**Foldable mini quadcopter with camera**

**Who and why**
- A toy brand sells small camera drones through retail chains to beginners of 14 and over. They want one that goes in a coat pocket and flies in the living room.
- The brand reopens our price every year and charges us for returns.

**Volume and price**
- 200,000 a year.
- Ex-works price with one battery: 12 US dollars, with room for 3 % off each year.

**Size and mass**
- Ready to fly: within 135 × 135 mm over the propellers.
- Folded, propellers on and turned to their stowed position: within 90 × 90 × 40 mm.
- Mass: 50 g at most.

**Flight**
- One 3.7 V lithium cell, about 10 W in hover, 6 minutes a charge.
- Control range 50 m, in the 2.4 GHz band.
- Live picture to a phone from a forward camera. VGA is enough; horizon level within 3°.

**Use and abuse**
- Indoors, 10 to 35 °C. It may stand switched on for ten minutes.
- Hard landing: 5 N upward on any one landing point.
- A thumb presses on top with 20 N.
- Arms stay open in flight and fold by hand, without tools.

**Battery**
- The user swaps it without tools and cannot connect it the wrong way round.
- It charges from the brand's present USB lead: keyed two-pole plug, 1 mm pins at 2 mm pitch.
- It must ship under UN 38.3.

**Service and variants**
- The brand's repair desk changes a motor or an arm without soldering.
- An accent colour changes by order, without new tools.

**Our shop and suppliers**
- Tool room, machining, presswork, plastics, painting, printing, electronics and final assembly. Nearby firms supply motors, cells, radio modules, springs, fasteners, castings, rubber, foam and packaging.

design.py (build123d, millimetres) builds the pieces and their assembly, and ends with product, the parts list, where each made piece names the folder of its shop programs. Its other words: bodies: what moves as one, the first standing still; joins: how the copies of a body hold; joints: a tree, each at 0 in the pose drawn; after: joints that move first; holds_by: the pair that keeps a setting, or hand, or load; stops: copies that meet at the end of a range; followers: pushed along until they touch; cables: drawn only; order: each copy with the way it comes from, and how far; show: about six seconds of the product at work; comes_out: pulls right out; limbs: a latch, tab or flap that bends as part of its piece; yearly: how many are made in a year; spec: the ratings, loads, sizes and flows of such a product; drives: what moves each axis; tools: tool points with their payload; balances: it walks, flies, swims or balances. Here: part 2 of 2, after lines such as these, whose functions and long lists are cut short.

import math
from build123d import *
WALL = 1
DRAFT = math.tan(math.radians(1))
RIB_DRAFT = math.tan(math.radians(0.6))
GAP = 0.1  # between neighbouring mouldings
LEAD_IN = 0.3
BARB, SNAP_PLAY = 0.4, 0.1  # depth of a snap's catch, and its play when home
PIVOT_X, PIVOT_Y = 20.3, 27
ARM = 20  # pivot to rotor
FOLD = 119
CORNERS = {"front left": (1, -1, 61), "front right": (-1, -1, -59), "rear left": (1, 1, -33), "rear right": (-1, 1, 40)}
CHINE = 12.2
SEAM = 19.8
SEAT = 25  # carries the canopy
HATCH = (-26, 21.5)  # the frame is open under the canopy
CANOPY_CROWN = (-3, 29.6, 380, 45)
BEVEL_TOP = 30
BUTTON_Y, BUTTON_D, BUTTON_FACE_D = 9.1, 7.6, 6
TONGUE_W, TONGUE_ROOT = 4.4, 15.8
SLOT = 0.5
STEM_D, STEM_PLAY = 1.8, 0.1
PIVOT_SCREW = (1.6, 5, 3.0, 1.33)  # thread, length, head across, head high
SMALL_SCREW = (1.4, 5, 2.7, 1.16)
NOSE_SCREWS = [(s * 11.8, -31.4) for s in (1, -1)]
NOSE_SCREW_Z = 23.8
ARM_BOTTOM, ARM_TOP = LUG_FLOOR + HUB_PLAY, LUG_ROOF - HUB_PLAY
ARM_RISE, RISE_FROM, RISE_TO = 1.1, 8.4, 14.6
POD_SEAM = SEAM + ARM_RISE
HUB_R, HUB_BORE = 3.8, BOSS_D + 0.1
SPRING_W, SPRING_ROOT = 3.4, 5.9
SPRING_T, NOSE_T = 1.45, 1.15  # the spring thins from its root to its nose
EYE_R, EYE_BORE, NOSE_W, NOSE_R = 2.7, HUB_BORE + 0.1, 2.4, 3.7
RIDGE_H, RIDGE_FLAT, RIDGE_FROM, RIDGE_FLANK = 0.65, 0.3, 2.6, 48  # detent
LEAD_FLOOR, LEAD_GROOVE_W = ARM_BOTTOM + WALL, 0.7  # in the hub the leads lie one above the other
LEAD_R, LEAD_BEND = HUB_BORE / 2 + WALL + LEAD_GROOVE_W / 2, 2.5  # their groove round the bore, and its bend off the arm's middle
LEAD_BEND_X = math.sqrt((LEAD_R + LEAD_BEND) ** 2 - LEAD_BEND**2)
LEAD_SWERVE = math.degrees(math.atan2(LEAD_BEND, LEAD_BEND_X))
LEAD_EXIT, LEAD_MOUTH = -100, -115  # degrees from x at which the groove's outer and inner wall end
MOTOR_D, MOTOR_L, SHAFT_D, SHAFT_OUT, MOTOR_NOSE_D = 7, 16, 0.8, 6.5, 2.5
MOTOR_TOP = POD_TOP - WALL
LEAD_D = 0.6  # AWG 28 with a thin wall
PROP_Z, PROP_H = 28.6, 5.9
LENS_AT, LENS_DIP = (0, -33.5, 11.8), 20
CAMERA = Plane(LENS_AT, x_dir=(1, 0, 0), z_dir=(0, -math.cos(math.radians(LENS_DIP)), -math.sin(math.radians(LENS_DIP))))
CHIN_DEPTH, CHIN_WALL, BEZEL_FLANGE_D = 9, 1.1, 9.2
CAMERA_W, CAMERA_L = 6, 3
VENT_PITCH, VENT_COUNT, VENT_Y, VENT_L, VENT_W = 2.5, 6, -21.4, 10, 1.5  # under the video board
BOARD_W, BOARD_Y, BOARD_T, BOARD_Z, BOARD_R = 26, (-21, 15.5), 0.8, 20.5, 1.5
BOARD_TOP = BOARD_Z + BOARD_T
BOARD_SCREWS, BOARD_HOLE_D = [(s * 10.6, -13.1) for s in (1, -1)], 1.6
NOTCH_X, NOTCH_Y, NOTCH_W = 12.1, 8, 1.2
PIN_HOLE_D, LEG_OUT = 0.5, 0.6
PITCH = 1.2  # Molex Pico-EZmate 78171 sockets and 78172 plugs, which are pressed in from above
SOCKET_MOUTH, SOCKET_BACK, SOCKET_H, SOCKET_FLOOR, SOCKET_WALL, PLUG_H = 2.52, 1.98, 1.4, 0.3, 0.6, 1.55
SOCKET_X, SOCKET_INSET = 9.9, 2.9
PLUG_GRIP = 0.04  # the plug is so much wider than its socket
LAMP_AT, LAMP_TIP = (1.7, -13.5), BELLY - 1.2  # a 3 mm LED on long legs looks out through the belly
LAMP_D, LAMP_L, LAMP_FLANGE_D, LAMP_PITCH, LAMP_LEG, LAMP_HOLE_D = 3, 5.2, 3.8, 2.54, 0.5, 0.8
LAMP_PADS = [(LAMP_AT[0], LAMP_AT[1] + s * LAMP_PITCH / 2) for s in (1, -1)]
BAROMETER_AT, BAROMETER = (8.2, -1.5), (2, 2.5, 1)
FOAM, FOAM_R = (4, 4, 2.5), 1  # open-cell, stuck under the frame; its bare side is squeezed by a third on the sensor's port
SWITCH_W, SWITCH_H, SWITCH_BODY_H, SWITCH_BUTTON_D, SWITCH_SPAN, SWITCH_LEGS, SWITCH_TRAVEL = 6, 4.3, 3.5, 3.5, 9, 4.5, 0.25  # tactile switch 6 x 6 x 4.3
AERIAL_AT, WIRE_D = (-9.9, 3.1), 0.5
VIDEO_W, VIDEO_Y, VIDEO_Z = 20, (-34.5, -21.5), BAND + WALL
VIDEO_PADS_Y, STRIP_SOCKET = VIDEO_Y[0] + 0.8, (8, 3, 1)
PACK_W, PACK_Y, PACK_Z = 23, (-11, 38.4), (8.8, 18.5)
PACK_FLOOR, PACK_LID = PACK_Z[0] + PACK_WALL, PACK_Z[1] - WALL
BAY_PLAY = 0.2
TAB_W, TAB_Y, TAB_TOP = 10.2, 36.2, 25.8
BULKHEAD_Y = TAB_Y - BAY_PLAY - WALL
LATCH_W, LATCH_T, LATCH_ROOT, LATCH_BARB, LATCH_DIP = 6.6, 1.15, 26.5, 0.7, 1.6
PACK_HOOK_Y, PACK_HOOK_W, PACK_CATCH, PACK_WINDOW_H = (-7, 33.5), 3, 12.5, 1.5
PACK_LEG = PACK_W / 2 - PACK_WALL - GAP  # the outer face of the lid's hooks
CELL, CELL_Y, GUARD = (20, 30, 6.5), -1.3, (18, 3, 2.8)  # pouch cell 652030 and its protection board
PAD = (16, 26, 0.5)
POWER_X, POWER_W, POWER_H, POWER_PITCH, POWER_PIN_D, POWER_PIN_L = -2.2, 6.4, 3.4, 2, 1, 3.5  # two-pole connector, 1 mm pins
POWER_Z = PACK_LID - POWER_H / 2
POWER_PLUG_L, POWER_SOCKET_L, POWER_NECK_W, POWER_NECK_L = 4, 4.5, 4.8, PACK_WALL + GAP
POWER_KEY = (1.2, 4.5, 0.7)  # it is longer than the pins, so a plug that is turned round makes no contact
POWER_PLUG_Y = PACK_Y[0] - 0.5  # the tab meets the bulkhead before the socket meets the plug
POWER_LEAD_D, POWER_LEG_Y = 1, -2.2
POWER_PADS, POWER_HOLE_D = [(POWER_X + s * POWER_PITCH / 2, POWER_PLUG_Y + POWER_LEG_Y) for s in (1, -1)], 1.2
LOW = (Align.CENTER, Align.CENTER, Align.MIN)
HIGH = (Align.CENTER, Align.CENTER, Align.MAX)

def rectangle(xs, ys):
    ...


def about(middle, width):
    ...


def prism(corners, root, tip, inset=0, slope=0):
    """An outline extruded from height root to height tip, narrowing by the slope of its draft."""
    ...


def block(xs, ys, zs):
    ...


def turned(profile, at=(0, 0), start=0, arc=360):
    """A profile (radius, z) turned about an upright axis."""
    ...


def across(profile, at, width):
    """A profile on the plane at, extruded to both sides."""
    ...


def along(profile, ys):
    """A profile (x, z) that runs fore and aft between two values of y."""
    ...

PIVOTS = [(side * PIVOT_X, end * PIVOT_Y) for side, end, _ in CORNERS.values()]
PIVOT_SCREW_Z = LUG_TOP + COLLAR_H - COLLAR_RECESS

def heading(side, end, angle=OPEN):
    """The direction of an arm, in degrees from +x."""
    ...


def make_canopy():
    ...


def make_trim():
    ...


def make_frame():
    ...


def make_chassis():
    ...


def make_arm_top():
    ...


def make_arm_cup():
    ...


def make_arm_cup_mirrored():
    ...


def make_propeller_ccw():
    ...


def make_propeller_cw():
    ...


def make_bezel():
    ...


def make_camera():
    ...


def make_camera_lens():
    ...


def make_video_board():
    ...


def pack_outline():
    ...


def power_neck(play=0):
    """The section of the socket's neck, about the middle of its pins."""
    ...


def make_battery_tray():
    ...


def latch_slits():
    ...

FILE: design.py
def make_battery_lid():
    leg, catch = PACK_LEG, PACK_CATCH - SNAP_PLAY
    hook = [(leg - 0.08, PACK_Z[1]), (leg, catch), (leg + BARB + 0.05, catch), (leg + BARB + 0.05, catch - 0.3), (leg - 0.3, catch - 1.2), (leg - WALL, catch - 1.2), (leg - WALL - 0.14, PACK_Z[1])]
    with BuildPart() as lid:
        add(prism(pack_outline(), PACK_LID, PACK_Z[1], 0, DRAFT))
        chamfer(lid.faces().sort_by(Axis.Z)[-1].edges(), LEAD_IN)
        for s in (1, -1):
            for y in PACK_HOOK_Y:
                add(block((s * (leg - 0.3), s * PACK_W), about(y, PACK_HOOK_W), (PACK_LID, PACK_Z[1])), mode=Mode.SUBTRACT)
                add(across([(s * x, z) for x, z in hook], Plane.XZ.offset(-y), PACK_HOOK_W))
        # The tab: two grips, and between two slits the latch with its barb and its thumb pad
        add(prism(rectangle(about(0, TAB_W), (TAB_Y, PACK_Y[1] - LEAD_IN)), PACK_Z[1], TAB_TOP, 0, RIB_DRAFT))
        belly = [(LATCH_ROOT - 3, PACK_LID), (LATCH_ROOT - 1, PACK_Z[1] - LATCH_T), (TAB_Y, PACK_Z[1] - LATCH_T), (TAB_Y + WALL, PACK_LID)]
        add(across(belly, Plane.YZ, LATCH_W - GAP))
        add(latch_slits(), mode=Mode.SUBTRACT)
        face = BULKHEAD_Y - GAP
        add(across([(face - 2.2, PACK_Z[1]), (face, PACK_Z[1]), (face, PACK_Z[1] + LATCH_BARB), (face - 0.4, PACK_Z[1] + LATCH_BARB)], Plane.YZ, LATCH_W - 2))
    return lid.part


def make_cell():
    with BuildPart() as cell:
        Box(*CELL, align=(Align.CENTER, Align.MIN, Align.MIN))
        fillet(cell.edges().filter_by(Axis.Y), 0.3 * CELL[2])
    return cell.part


def make_cell_guard():
    with BuildPart() as guard:
        Box(*GUARD, align=(Align.CENTER, Align.MAX, Align.MIN))
        fillet(guard.edges().filter_by(Axis.X).group_by(Axis.Y)[0], 0.5)
    return guard.part


def make_cell_pad():
    with BuildPart() as pad:
        with BuildSketch():
            RectangleRounded(*PAD[:2], FOAM_R)
        extrude(amount=PAD[2])
    return pad.part


def make_power_socket():
    wide, _, high = POWER_KEY
    with BuildPart() as socket:
        add(along(power_neck(), (0, POWER_NECK_L)))
        add(block(about(0, POWER_W), (POWER_NECK_L, POWER_SOCKET_L), about(0, POWER_H)))
        with Locations(Plane.XZ), GridLocations(POWER_PITCH, 0, 2, 1):
            CounterSinkHole(POWER_PIN_D / 2, POWER_PIN_D / 2 + LEAD_IN, POWER_PIN_L + 0.3, 90)
        add(block(about(0, wide + 2 * GAP), (0, POWER_SOCKET_L), (POWER_H / 2 - high - 2 * GAP, POWER_H)), mode=Mode.SUBTRACT)  # keyway
    return socket.part


def make_power_plug():
    wide, long, high = POWER_KEY
    board = BOARD_Z - POWER_Z
    with BuildPart() as plug:
        add(block(about(0, POWER_W), (-POWER_PLUG_L, 0), (-POWER_H / 2, board)))
        with BuildSketch(Plane.XZ):
            with GridLocations(POWER_PITCH, 0, 2, 1):
                Circle(POWER_PIN_D / 2)
        extrude(amount=-POWER_PIN_L)
        chamfer(plug.edges().group_by(Axis.Y)[-1], LEAD_IN)
        add(block(about(0, wide), (0, long), (POWER_H / 2 - GAP - high, POWER_H / 2 - GAP)))
        chamfer(plug.edges().group_by(Axis.Y)[-1], LEAD_IN)
        with Locations((0, POWER_LEG_Y, board)), GridLocations(POWER_PITCH, 0, 2, 1):
            Cylinder(POWER_PIN_D / 2, BOARD_T + LEG_OUT, align=LOW)
    return plug.part


# ---- Flight board and what stands on it

# poles, place, turn (0: the leads leave forward)
SOCKETS = {name: (2, (side * SOCKET_X, BOARD_Y[end > 0] - end * SOCKET_INSET), 90 + 90 * end) for name, (side, end, _) in CORNERS.items()}
SOCKETS["video"] = (4, (0, BOARD_Y[0] + SOCKET_INSET), 0)


def make_flight_board():
    with BuildPart() as board:
        with BuildSketch():
            with Locations((0, sum(BOARD_Y) / 2)):
                RectangleRounded(BOARD_W, BOARD_Y[1] - BOARD_Y[0], BOARD_R)
            with Locations(*[(s * (NOTCH_X + 2), NOTCH_Y) for s in (1, -1)]):
                SlotOverall(4, NOTCH_W, mode=Mode.SUBTRACT)
        extrude(amount=BOARD_T)
        with Locations(*BOARD_SCREWS):
            Hole(BOARD_HOLE_D / 2)
        with Locations(*POWER_PADS):
            Hole(POWER_HOLE_D / 2)
        with Locations(AERIAL_AT):
            Hole(PIN_HOLE_D / 2)
        with Locations(*LAMP_PADS):
            Hole(LAMP_HOLE_D / 2)
    return board.part


def socket_width(poles):
    return PITCH * (poles - 1) + 3


def plug(poles, grip=PLUG_GRIP):
    """Two ears near its mouth key it, and take the pull of its leads."""
    wide = socket_width(poles) - 2 * SOCKET_WALL + grip
    with BuildPart() as body:
        add(block(about(0, wide), (-SOCKET_MOUTH, SOCKET_BACK - SOCKET_WALL), (SOCKET_FLOOR, PLUG_H)))
        add(block(about(0, wide + SOCKET_WALL), about(-SOCKET_MOUTH / 2, 1), (SOCKET_FLOOR, PLUG_H)))
    return body.part


def socket(poles):
    with BuildPart() as body:
        add(block(about(0, socket_width(poles)), (-SOCKET_MOUTH, SOCKET_BACK), (0, SOCKET_H)))
        add(plug(poles, 0), mode=Mode.SUBTRACT)
    return body.part


def make_motor_socket():
    return socket(2)


def make_motor_plug():
    return plug(2)


def make_video_socket():
    return socket(4)


def make_video_plug():
    return plug(4)


def make_belly_lamp():
    with BuildPart() as lamp:
        Cylinder(LAMP_D / 2, LAMP_L, align=LOW)
        fillet(lamp.edges().group_by(Axis.Z)[0], 0.45 * LAMP_D)
        with Locations((0, 0, LAMP_L)):
            Cylinder(LAMP_FLANGE_D / 2, 1, align=HIGH)
            with GridLocations(0, LAMP_PITCH, 1, 2):
                Box(LAMP_LEG, LAMP_LEG, BOARD_TOP + LEG_OUT - LAMP_TIP - LAMP_L, align=LOW)
    return lamp.part


def make_barometer():
    with BuildPart() as sensor:
        Box(*BAROMETER, align=LOW)
        with Locations((0.4, 0.6, BAROMETER[2])):
            Hole(0.15, 0.2)
    return sensor.part


def make_barometer_foam():
    with BuildPart() as foam:
        with BuildSketch():
            RectangleRounded(*FOAM[:2], FOAM_R)
        extrude(amount=FOAM[2])
    return foam.part


def make_switch_body():
    with BuildPart() as body:
        Box(SWITCH_W, SWITCH_W, SWITCH_BODY_H, align=LOW)
        with GridLocations(SWITCH_LEGS, 0, 2, 1):
            Box(0.7, SWITCH_SPAN, 0.3, align=LOW)
        with Locations((0, 0, SWITCH_BODY_H)):
            Hole(SWITCH_BUTTON_D / 2 + 0.05, 0.8 + SWITCH_TRAVEL)
    return body.part


def make_switch_button():
    with BuildPart() as button:
        with Locations((0, 0, SWITCH_H)):
            Cylinder(SWITCH_BUTTON_D / 2, SWITCH_H - SWITCH_BODY_H + 0.8, align=HIGH)
        chamfer(button.edges().group_by(Axis.Z)[-1], 0.15)
    return button.part


# ---- Motors and screws


def make_motor_can():
    with BuildPart() as can:
        Cylinder(MOTOR_D / 2, MOTOR_L, align=HIGH)
        fillet(can.edges().group_by(Axis.Z)[-1], 0.4)
        Cylinder(MOTOR_NOSE_D / 2, 0.5, align=LOW)
        with Locations((0, 0, -MOTOR_L)):
            Cylinder(MOTOR_D / 2 - 0.5, 0.4, align=LOW, mode=Mode.SUBTRACT)  # the brush cap lies inside the rim
        with PolarLocations(0.3 * MOTOR_D, 3):
            Hole(0.35, 0.6)
        with Locations((0, 0, 0.5)):
            Hole(SHAFT_D / 2 + 0.03, MOTOR_L - 1.5)
    return can.part


def make_motor_shaft():
    with BuildPart() as shaft:
        with Locations((0, 0, SHAFT_OUT)):
            Cylinder(SHAFT_D / 2, SHAFT_OUT + MOTOR_L - 3, align=HIGH)
        chamfer(shaft.edges().group_by(Axis.Z)[-1], 0.1)
    return shaft.part


def tapping_screw(d, length, head_d, head_h):
    with BuildPart() as screw:
        add(turned([(0, -length), (0.15, -length), (d / 2, 0.8 * d - length), (d / 2, 0), (head_d / 2, 0), (head_d / 2, head_h), (0, head_h)]))
        fillet(screw.edges().group_by(Axis.Z)[-1], head_h / 2)
        for turn in (45, 135):
            with Locations(Rotation(0, 0, turn)):
                add(across([(-0.3 * head_d, head_h), (-0.2, 0.3), (0.2, 0.3), (0.3 * head_d, head_h)], Plane.XZ, 0.25 * d), mode=Mode.SUBTRACT)
    return screw.part


def make_pivot_screw():
    return tapping_screw(*PIVOT_SCREW)


def make_small_screw():
    return tapping_screw(*SMALL_SCREW)


# ---- Places

ARMS = {name: Location((side * PIVOT_X, end * PIVOT_Y, 0), (0, 0, heading(side, end))) for name, (side, end, _) in CORNERS.items()}
MOTORS = {name: place * Pos(ARM, 0, MOTOR_TOP) for name, place in ARMS.items()}
PROPELLERS = {name: Location((place.position.X, place.position.Y, PROP_Z), (0, 0, CORNERS[name][2])) for name, place in MOTORS.items()}
CLOCKWISE, ANTICLOCKWISE = ("front left", "rear right"), ("front right", "rear left")
PLUGS = {name: Location((*at, BOARD_TOP), (0, 0, turn)) for name, (_, at, turn) in SOCKETS.items()}

if __name__ == "__main__":
    arm_top, can, shaft = make_arm_top(), make_motor_can(), make_motor_shaft()
    arm_cup, arm_cup_mirrored = make_arm_cup(), make_arm_cup_mirrored()
    propeller_cw, propeller_ccw = make_propeller_cw(), make_propeller_ccw()
    motor_socket, motor_plug = make_motor_socket(), make_motor_plug()
    pivot_screw, small_screw = make_pivot_screw(), make_small_screw()
    assembly = Compound(children=[
        Location((0, 0, 0)) * make_chassis(),  # Chassis-1
        Location((0, 0, 0)) * make_frame(),  # Frame-1
        Location((0, 0, 0)) * make_canopy(),  # Canopy-1
        Location((0, 0, 0)) * make_trim(),  # Tail trim-1
        *[place * arm_top for place in ARMS.values()],  # Arm top
        *[ARMS[name] * arm_cup for name in ANTICLOCKWISE],  # Arm cup
        *[ARMS[name] * arm_cup_mirrored for name in CLOCKWISE],  # Arm cup mirrored
        *[place * can for place in MOTORS.values()],  # Motor can
        *[place * shaft for place in MOTORS.values()],  # Motor shaft
        *[PROPELLERS[name] * propeller_cw for name in CLOCKWISE],  # Propeller CW
        *[PROPELLERS[name] * propeller_ccw for name in ANTICLOCKWISE],  # Propeller CCW
        *[Location((*at, PIVOT_SCREW_Z)) * pivot_screw for at in PIVOTS],  # Pivot screw
        *[Location((*at, NOSE_SCREW_Z)) * small_screw for at in NOSE_SCREWS],  # Nose screw
        *[Location((*at, BOARD_TOP)) * small_screw for at in BOARD_SCREWS],  # Board screw
        Location(CAMERA) * make_bezel(),  # Lens bezel-1
        Location(CAMERA) * make_camera(),  # Camera-1
        Location(CAMERA) * make_camera_lens(),  # Camera lens-1
        Location((0, 0, VIDEO_Z)) * make_video_board(),  # Video board-1
        Location((0, 0, BOARD_Z)) * make_flight_board(),  # Flight board-1
        *[PLUGS[name] * motor_socket for name in CORNERS],  # Motor socket
        *[PLUGS[name] * motor_plug for name in CORNERS],  # Motor plug
        PLUGS["video"] * make_video_socket(),  # Video socket-1
        PLUGS["video"] * make_video_plug(),  # Video plug-1
        Location((0, BUTTON_Y, BOARD_TOP)) * make_switch_body(),  # Switch body-1
        Location((0, BUTTON_Y, BOARD_TOP)) * make_switch_button(),  # Switch button-1
        Location((*LAMP_AT, LAMP_TIP)) * make_belly_lamp(),  # Belly lamp-1
        Location((*BAROMETER_AT, BOARD_TOP)) * make_barometer(),  # Barometer-1
        Location((*BAROMETER_AT, SEAT - WALL - FOAM[2])) * make_barometer_foam(),  # Barometer foam-1
        Location((POWER_X, POWER_PLUG_Y, POWER_Z)) * make_power_plug(),  # Power plug-1
        Location((0, 0, 0)) * make_battery_tray(),  # Battery tray-1
        Location((0, 0, 0)) * make_battery_lid(),  # Battery lid-1
        Location((POWER_X, PACK_Y[0], POWER_Z)) * make_power_socket(),  # Power socket-1
        Location((0, CELL_Y + CELL[1] / 2, PACK_FLOOR)) * make_cell_pad(),  # Cell pad-1
        Location((0, CELL_Y, PACK_FLOOR + PAD[2])) * make_cell(),  # Cell-1
        Location((0, CELL_Y, PACK_FLOOR + PAD[2])) * make_cell_guard(),  # Cell protection-1
    ])

# ---- How it works

NUMBER = {name: k + 1 for k, name in enumerate(CORNERS)}
PROPELLER_OF = {name: f"Propeller {hand}-{k + 1}" for hand, names in (("CW", CLOCKWISE), ("CCW", ANTICLOCKWISE)) for k, name in enumerate(names)}
CUP_OF = {name: f"{piece}-{k + 1}" for piece, names in (("Arm cup", ANTICLOCKWISE), ("Arm cup mirrored", CLOCKWISE)) for k, name in enumerate(names)}
UP, DOWN = [0, 0, 1], [0, 0, -1]
BEHIND_LENS = -CAMERA.z_dir
PLUG_Z = BOARD_TOP + (SOCKET_FLOOR + PLUG_H) / 2
BUTTON_DIP = math.degrees((STEM_PLAY + SWITCH_TRAVEL) / (TONGUE_ROOT - BUTTON_Y))
LATCH_OPEN, DETENT_OPEN = 6, 4.2  # degrees
MOTOR_RPM, MOTOR_RATED, MOTOR_STALL = 50000, 0.0006, 0.0024  # free speed, N m
FLIGHT_SPIN, PARK = 2880, 40


def on_arm(name, point, way):
    place = ARMS[name]
    return [f"{name} arm", list((place * Pos(*point)).position), list(Vector(*way).rotate(Axis.Z, place.orientation.Z).normalized())]


def on_body(point, way, body="body"):
    return [body, list(point), list(Vector(*way).normalized())]


def motor_lead(name, k):
    """From the brush cap up the pod's channel, along the arm, through the hub's groove and in a wide bight to the plug.

    The lead lies still in the arm. Folding swings its exit across the lug's window; the bight keeps 8 mm of slack all the way."""
    side, end, _ = CORNERS[name]
    hand, aside = side * end, k * (LEAD_D + 0.02) / 2
    cap, channel, z = MOTOR_TOP - MOTOR_L + 0.4, ARM - MOTOR_D / 2 - 0.35, LEAD_FLOOR + LEAD_D + 0.03 + aside
    arm = [
        ((ARM, k * 0.8, cap), DOWN),
        ((ARM, k * 0.8, cap - 1), DOWN),
        (((ARM + channel) / 2, k * 0.5, cap - 3), (-1, -k * 0.1, 0)),
        ((channel, aside, cap - 1), UP),
        ((channel, aside, SEAM - 0.2), UP),
        ((channel - 2, aside, POD_SEAM + 0.65), (-1, 0, 0)),
        ((RISE_FROM + 2, aside, SEAM + 0.5), (-1, 0, -0.3)),
        ((SPRING_ROOT, 0, z), (-1, 0, 0)),
        ((LEAD_BEND_X, 0, z), (-1, 0, 0)),
        *[((p.X, p.Y, z), (p.Y, -p.X, 0)) for p in (Vector(LEAD_R, 0).rotate(Axis.Z, angle) for angle in (-LEAD_SWERVE, (LEAD_EXIT - LEAD_SWERVE) / 2, LEAD_EXIT))],
        ((-HUB_R / 2, -LEAD_R, z), (-1, -0.15, 0)),
    ]
    x, mouth = SOCKET_X + k * PITCH / 2, abs(BOARD_Y[end > 0]) - SOCKET_INSET + SOCKET_MOUTH
    body = [
        ((SOCKET_X + 1, PIVOT_Y + 1, PLUG_Z - 1.2 + aside), (-1, 0.2, 0.3)),
        ((SOCKET_X - 2.1 + aside, PIVOT_Y - 1.8, PLUG_Z + aside), (0.1, -1, 0)),
        ((x, mouth, PLUG_Z), (0, -1, 0)),
    ]
    handed, mirrored = lambda v: (v[0], hand * v[1], v[2]), lambda v: (side * v[0], end * v[1], v[2])
    plus, minus = ("red", "blue") if name in CLOCKWISE else ("white", "black")
    through = [on_arm(name, handed(p), handed(way)) for p, way in arm] + [on_body(mirrored(p), mirrored(way)) for p, way in body]
    return {"d": LEAD_D, "finish": f"{plus if k * hand > 0 else minus} plastic", "through": through}


def video_lead(k):
    """The video board's own pigtail: from its front edge over its can, and in a bow to the plug."""
    x, mouth = (k - 1.5) * PITCH, BOARD_Y[0] + SOCKET_INSET - SOCKET_MOUTH
    way = [
        ((x, VIDEO_PADS_Y, VIDEO_Z + BOARD_T), UP),
        ((x, VIDEO_PADS_Y + 2.5, PLUG_Z + 0.6), (0, 1, 0)),
        ((x, HATCH[0], PLUG_Z + 0.9), (0, 1, -0.05)),
        ((x, mouth, PLUG_Z), (0, 1, 0)),
    ]
    return {"d": WIRE_D, "finish": f"{('white', 'yellow', 'black', 'red')[k]} plastic", "through": [on_body(*p) for p in way]}


def power_lead(k):
    """The cell's own pigtail, with the socket crimped on: from the protection board's far end, across the tray to the socket."""
    x, back, bend = POWER_X + k * POWER_PITCH / 2, PACK_Y[0] + POWER_SOCKET_L, 3 * POWER_LEAD_D
    y, pad = back + bend + (1 - k) * 0.65, GUARD[0] / 2 - 1.5 + (k - 1)
    way = [((pad, y, PACK_FLOOR + PAD[2] + GUARD[2]), UP), ((pad - bend, y, POWER_Z + 0.4), (-1, 0, 0)), ((x + y - back, y, POWER_Z + 0.4), (-1, 0, 0)), ((x, back, POWER_Z), (0, -1, 0))]
    return {"d": POWER_LEAD_D, "finish": f"{'red' if k > 0 else 'black'} rubber", "through": [on_body(*p, "battery") for p in way]}


# The strip loops round the video board's rear edge into the socket on top, which lies open until the flight board goes in
camera_strip = [
    on_body(CAMERA.origin + BEHIND_LENS * (CHIN_WALL + WALL + CAMERA_L), BEHIND_LENS),
    on_body((0, VENT_Y, CHINE), (0, 1, 0)),
    on_body((0, VIDEO_Y[1] + 4.5, VIDEO_Z - 2.2), UP),
    on_body((0, VIDEO_Y[1] - 0.5, VIDEO_Z + BOARD_T + STRIP_SOCKET[2] / 2), (0, -1, 0)),
]
aerial = [
    on_body((*AERIAL_AT, BOARD_TOP), UP),
    on_body((AERIAL_AT[0] + 1.5, AERIAL_AT[1] - 1.5, BOARD_TOP + 2.4), (1, -1, 0.4)),
    on_body((-5, -5, SEAT + 1), (0, -1, 0)),
    on_body((-5, HATCH[0] + 3, SEAT + 1), (0, -1, 0)),
]


def moulded(folder, finish="#48484a plastic", material="ABS"):
    return {"folder": folder, "material": material, "finish": finish}


def bought(name, material, finish, grams):
    return {"bought": name, "material": material, "finish": finish, "grams": grams}


def tapping(screw):
    return {"bought": f"TAPPING {screw[0]}x{screw[1]}", "finish": "nickel"}


def put(*copies, way=UP, travel=25):
    return {"put": list(copies), "from": list(way), "travel": travel}


def each(piece, count=4):
    return [f"{piece}-{k + 1}" for k in range(count)]


def fold(name):
    """The hinge's axis points so that folding is positive. The detent holds both ends; just past FOLD the pod meets the body."""
    side, end, _ = CORNERS[name]
    return {"name": f"{name} fold", "type": "hinge", "on": "body", "moves": f"{name} arm", "at": [side * PIVOT_X, end * PIVOT_Y, SEAM], "axis": [0, 0, -side * end], "range": [0, FOLD], "holds_by": [f"Arm top-{NUMBER[name]}", "Frame-1"]}


def rotor(name):
    """The hinge's axis points so that the rotor's own sense is positive."""
    return {"name": f"{name} rotor", "type": "hinge", "on": f"{name} arm", "moves": f"{name} rotor", "at": list(MOTORS[name].position), "axis": DOWN if name in CLOCKWISE else UP}


def arms_at(angle):
    """All arms folded so far, with the blades of each side parallel so that they pass one another."""
    move = {}
    for name, (side, end, blades) in CORNERS.items():
        turn = (side * PARK - blades + 90) % 180 - 90 + side * end * angle
        move |= {f"{name} fold": angle, f"{name} rotor": -turn if name in CLOCKWISE else turn}
    return move


MOTOR = "coreless motor 7 x 16, shaft 0.8, 3.7 V, 50000 rpm, 1.0 ohm, 1.5 A"
CAMERA_UNIT = "camera module 0.3 megapixel with lens and flexible strip"
CELL_UNIT = "lithium polymer pouch cell 652030, 3.7 V, 300 mAh, 25 C, with protection board (10 A trip, thermistor on the board)"
SWITCH_UNIT = "PTS645 push switch for boards, 4.3 high, 1.6 N"

product = {
    "name": "Folding mini quadcopter",
    "yearly": 200000,
    "balances": True,
    "pieces": {
        "Chassis": moulded("chassis"),
        "Frame": moulded("frame"),
        "Canopy": moulded("canopy", "#4e4e50 plastic"),
        "Tail trim": moulded("tail_trim", "#d2d2d4 paint"),
        "Arm top": moulded("arm_top"),
        "Arm cup": moulded("arm_cup"),
        "Arm cup mirrored": moulded("arm_cup_mirrored"),
        "Propeller CW": moulded("propeller_cw", "#6c6c6c plastic", "PP"),
        "Propeller CCW": moulded("propeller_ccw", "#6c6c6c plastic", "PP"),
        "Lens bezel": moulded("lens_bezel", "black plastic"),
        "Battery tray": moulded("battery_tray"),
        "Battery lid": moulded("battery_lid", "#77777a plastic"),
        "Flight board": {"folder": "flight_board", "material": "FR4", "finish": "green"},
        "Barometer foam": {"folder": "barometer_foam", "material": "foam", "finish": "black foam"},
        "Cell pad": {"folder": "cell_pad", "material": "foam", "finish": "white foam"},
        "Motor can": bought(MOTOR, "steel, nickel plated", "nickel", 2.45),  # bought in two hands that look alike
        "Motor shaft": bought(MOTOR, "stainless steel", "steel", 0.1),
        "Camera": bought(CAMERA_UNIT, "PC", "black plastic", 0.5),
        "Camera lens": bought(CAMERA_UNIT, "glass", "#141c30 plastic", 0.02),
        "Video board": bought("Wi-Fi video module 2.4 GHz with printed aerial, 3.7 V 0.7 W", "FR4", "#1c3c78 plastic", 1.4),
        "Cell": bought(CELL_UNIT, "foil pouch, lithium polymer", "silver foil", 7.4),
        "Cell protection": bought(CELL_UNIT, "circuit board under polyimide tape", "yellow tape", 0.4),
        "Power socket": bought("battery connector socket, keyed, 2 poles, 2 mm pitch, 9 A", "PA6", "white plastic", 0.2),
        "Power plug": bought("battery connector plug for boards, keyed, 2 poles, 2 mm pitch, 9 A", "PA6", "white plastic", 0.35),
        "Motor socket": bought("Pico-EZmate 78171-0002 socket, 2 poles, 3 A", "PA6", "black plastic", 0.04),
        "Motor plug": bought("Pico-EZmate 78172-0002 plug, 2 poles, 3 A on AWG 28", "PA6", "white plastic", 0.03),
        "Video socket": bought("Pico-EZmate 78171-0004 socket, 4 poles", "PA6", "black plastic", 0.06),
        "Video plug": bought("Pico-EZmate 78172-0004 plug, 4 poles", "PA6", "white plastic", 0.05),
        "Belly lamp": bought("blue 3 mm LED lamp with long legs, diffused, 20 mA", "epoxy", "#6aa8ff plastic", 0.12),
        "Switch body": bought(SWITCH_UNIT, "PA6", "black plastic", 0.25),
        "Switch button": bought(SWITCH_UNIT, "acetal (POM)", "grey plastic", 0.025),
        "Barometer": bought("pressure sensor BMP280", "stainless steel 304", "steel", 0.02),
        "Pivot screw": tapping(PIVOT_SCREW),
        "Nose screw": tapping(SMALL_SCREW),
        "Board screw": tapping(SMALL_SCREW),
    },
    "bodies": {
        "body": ["Chassis-1", "Frame-1", "Canopy-1"],
        **{f"{name} arm": [f"Arm top-{k}", CUP_OF[name], f"Motor can-{k}"] for name, k in NUMBER.items()},
        **{f"{name} rotor": [f"Motor shaft-{k}", PROPELLER_OF[name]] for name, k in NUMBER.items()},
        "battery": ["Battery tray-1", "Battery lid-1", "Power socket-1", "Cell pad-1", "Cell-1", "Cell protection-1"],
        "switch": ["Switch button-1"],
    },
    "joins": [
        ["Canopy-1", "Frame-1", "snap"],  # a blade through the empty battery bay frees its rear hook
        ["Tail trim-1", "Frame-1", "glue"],
        ["Lens bezel-1", "Chassis-1", "glue"],
        ["Camera-1", "Lens bezel-1", "glue"],
        ["Camera lens-1", "Camera-1", "glue"],
        *[[part, "Flight board-1", "solder"] for part in (*each("Motor socket"), "Video socket-1", "Power plug-1", "Belly lamp-1", "Switch body-1", "Barometer-1")],
        ["Barometer foam-1", "Frame-1", "glue"],
        # The plugs are held by their own friction locks and come out by hand
        *[[a, b, "press"] for a, b in zip(each("Motor plug"), each("Motor socket"))],
        ["Video plug-1", "Video socket-1", "press"],
        *[[CUP_OF[name], f"Arm top-{k}", "snap"] for name, k in NUMBER.items()],
        *[[a, b, "press"] for a, b in zip(each("Motor can"), each("Arm top"))],  # on four crush ribs, and shut in by lip and ledges
        *[[PROPELLER_OF[name], f"Motor shaft-{k}", "press"] for name, k in NUMBER.items()],  # the bore yields; the hub round it stays elastic
        ["Battery lid-1", "Battery tray-1", "snap"],
        ["Cell pad-1", "Battery tray-1", "glue"],
        ["Cell-1", "Cell pad-1", "glue"],
    ],

    "joints": [
        *map(fold, CORNERS),
        *map(rotor, CORNERS),
        {"name": "battery", "type": "slide", "on": "body", "moves": "battery", "at": [0, PACK_Y[1], POWER_Z], "axis": [0, 1, 0], "range": [-BAY_PLAY, 51], "comes_out": True, "after": {"latch": LATCH_OPEN}, "holds_by": ["latch", "Frame-1"]},
        {"name": "switch", "type": "slide", "on": "body", "moves": "switch", "at": [0, BUTTON_Y, BOARD_TOP + SWITCH_H], "axis": DOWN, "range": [0, SWITCH_TRAVEL]},
    ],
    "limbs": [
        {"name": "button", "of": "Canopy-1", "box": [[-(TONGUE_W + SLOT) / 2, BUTTON_Y - BUTTON_D / 2 + SLOT, SEAT], [(TONGUE_W + SLOT) / 2, TONGUE_ROOT - SLOT / 2, BEVEL_TOP]], "at": [0, TONGUE_ROOT, CANOPY_CROWN[1] - WALL], "axis": [1, 0, 0], "range": [0, BUTTON_DIP]},
        {"name": "latch", "of": "Battery lid-1", "box": [[-(LATCH_W + SLOT) / 2, LATCH_ROOT, PACK_Z[1] - LATCH_T - GAP], [(LATCH_W + SLOT) / 2, PACK_Y[1] + GAP, TAB_TOP + GAP]], "at": [0, LATCH_ROOT, PACK_Z[1] - LATCH_T / 2], "axis": [-1, 0, 0], "range": [0, LATCH_OPEN]},
        *[{"name": f"{name} detent", "of": f"Arm top-{k}", "box": [[-NOSE_R - GAP, -EYE_R - 0.05, SEAM + GAP], [SPRING_ROOT - GAP, EYE_R + 0.05, ARM_TOP + RIDGE_H + GAP]], "at": root, "axis": axis, "range": [0, DETENT_OPEN]} for name, k in NUMBER.items() for _, root, axis in [on_arm(name, (SPRING_ROOT - GAP, 0, ARM_TOP - SPRING_T / 2), (0, -1, 0))]],
    ],
    "followers": [
        {"joint": "switch", "between": ["Switch button-1", "button"], "toward": -1},
        *[{"joint": f"{name} detent", "between": [f"{name} detent", "Frame-1"], "toward": -1} for name in CORNERS],
    ],
    "stops": [
        *[{"joint": f"{name} fold", "at": 0, "between": [CUP_OF[name], "Frame-1"]} for name in CORNERS],
        {"joint": "battery", "at": -BAY_PLAY, "between": ["Battery lid-1", "Frame-1"]},
    ],
    "drives": [{"joint": f"{name} rotor", "by": [f"Motor can-{k}", f"Motor shaft-{k}"], "rated": MOTOR_RATED, "peak": MOTOR_STALL, "speed": 6 * MOTOR_RPM} for name, k in NUMBER.items()],
    "tools": [{"on": "Camera-1", "at": list(LENS_AT), "payload_kg": 0}],
    # Rails
    #   VBAT, 3.7 V, 7.5 A from the cell, through its protection, two 1 mm leads and the keyed 9 A connector J1 on the board. It feeds the
    #   motors (0.9 A each in hover, 1.5 A at full throttle), the video board (0.2 A) and the lamps.
    #   The battery is charged outside, by a USB lead that holds the charger and ends in the same keyed plug; like the handset, it is not drawn.
    #   +3V0, 3.0 V, 0.25 A from the regulator U5. It feeds controller U1, inertial sensor U2, barometer U3 and radio U4.
    # Drives and inputs
    #   Front left, front right, rear left and rear right motor: MOSFETs Q1 to Q4 (5 A) with flyback diodes, 3 A sockets J2 to J5,
    #   two AWG 28 leads each through pod, arm and hub. There are no brakes or encoders: U2 closes the loop.
    #   Each MOSFET stands on a 20 milliohm shunt, which U1 reads through a 1 ms filter. A blocked motor draws 3 A through the
    #   circuit's 1.2 ohm (3.5 A from a full cell), twice its running current at any throttle: U1 cuts it within 0.1 s, when its winding is 1 K warmer.
    #   Video board: on whenever the craft is, by Q5 in its plus; socket J6 and four leads (plus, minus, a serial line each way).
    #   Its air comes in through the belly and leaves through the lugs and the waist. Camera: its strip to the video board.
    #   Lamps: red in the left vent of the waist, blue in the right one and under the belly. Radio: a wire aerial on J7.
    #   Power and stop button: SW1 wakes U1 or sends it to standby, where resistors hold all five gates off.
    #   U1's program is no part of this design.
    "cables": [
        *[motor_lead(name, k) for name in CORNERS for k in (-1, 1)],
        *map(video_lead, range(4)),
        *map(power_lead, (1, -1)),
        {"d": 0.3, "finish": "#b8741c plastic", "through": camera_strip},
        {"d": WIRE_D, "finish": "grey plastic", "through": aerial},
    ],
    # Motors, video board and cell come with their leads and plugs; nothing is soldered inside a moulding
    "order": [
        {"put": ["Chassis-1"]},
        {"group": "camera", "steps": [{"put": ["Lens bezel-1"]}, put("Camera-1", "Camera lens-1", way=BEHIND_LENS, travel=6)]},
        {"put": ["@camera"], "path": [list(BEHIND_LENS * 3), [0, 0, 20]]},
        put("Video board-1"),
        {"group": "board", "steps": [{"put": ["Flight board-1"]}, put("Barometer-1"), put("Switch body-1", "Switch button-1"), put(*each("Motor socket"), "Video socket-1"), put("Power plug-1", "Belly lamp-1", way=DOWN)]},
        put("@board"),
        put(*each("Board screw", 2)),
        put("Video plug-1", travel=4),
        # The motor goes into the open cup, and its leads are laid in their groove in full view before the top shuts it
        *[step for name, k in NUMBER.items() for step in (
            {"group": name, "steps": [{"put": [CUP_OF[name]]}, put(f"Motor can-{k}", f"Motor shaft-{k}"), put(f"Arm top-{k}")]},
            put(f"@{name}", travel=30),
            put(f"Motor plug-{k}", travel=4),
        )],
        {"group": "frame", "steps": [{"put": ["Frame-1"]}, put("Barometer foam-1", way=DOWN, travel=10)]},
        put("@frame"),
        put(*each("Pivot screw"), *each("Nose screw", 2)),
        put("Tail trim-1"),
        put("Canopy-1"),
        put(*PROPELLER_OF.values(), travel=10),
        {"group": "battery", "steps": [{"put": ["Battery tray-1"]}, put("Cell pad-1"), put("Cell-1", "Cell protection-1", "Power socket-1"), put("Battery lid-1")]},
        put("@battery", way=(0, 1, 0), travel=53),
    ],
    "show": [
        {"move": arms_at(0), "seconds": 0.3},
        {"move": arms_at(FOLD), "seconds": 1.2},
        {"move": arms_at(0), "seconds": 1.2},
        {"move": {"button": BUTTON_DIP}, "seconds": 0.3},
        {"move": {"button": 0}, "seconds": 0.3},
        {"move": {f"{name} rotor": FLIGHT_SPIN for name in CORNERS}, "seconds": 3, "steady": True},
    ],
    # The loads are one foot's share of a hard landing, and a thumb on the canopy.
    "spec": {"grams": 41, "volts": 3.7, "watts": 10, "run_hours": 0.1, "loads": [
        {"on": CUP_OF["front left"], "newtons": 5, "way": UP, "at": on_arm("front left", (ARM, 0, 0), UP)[1]},
        {"on": "Canopy-1", "newtons": 20, "way": DOWN, "at": [0, *CANOPY_CROWN[:2]]},
    ]},
}
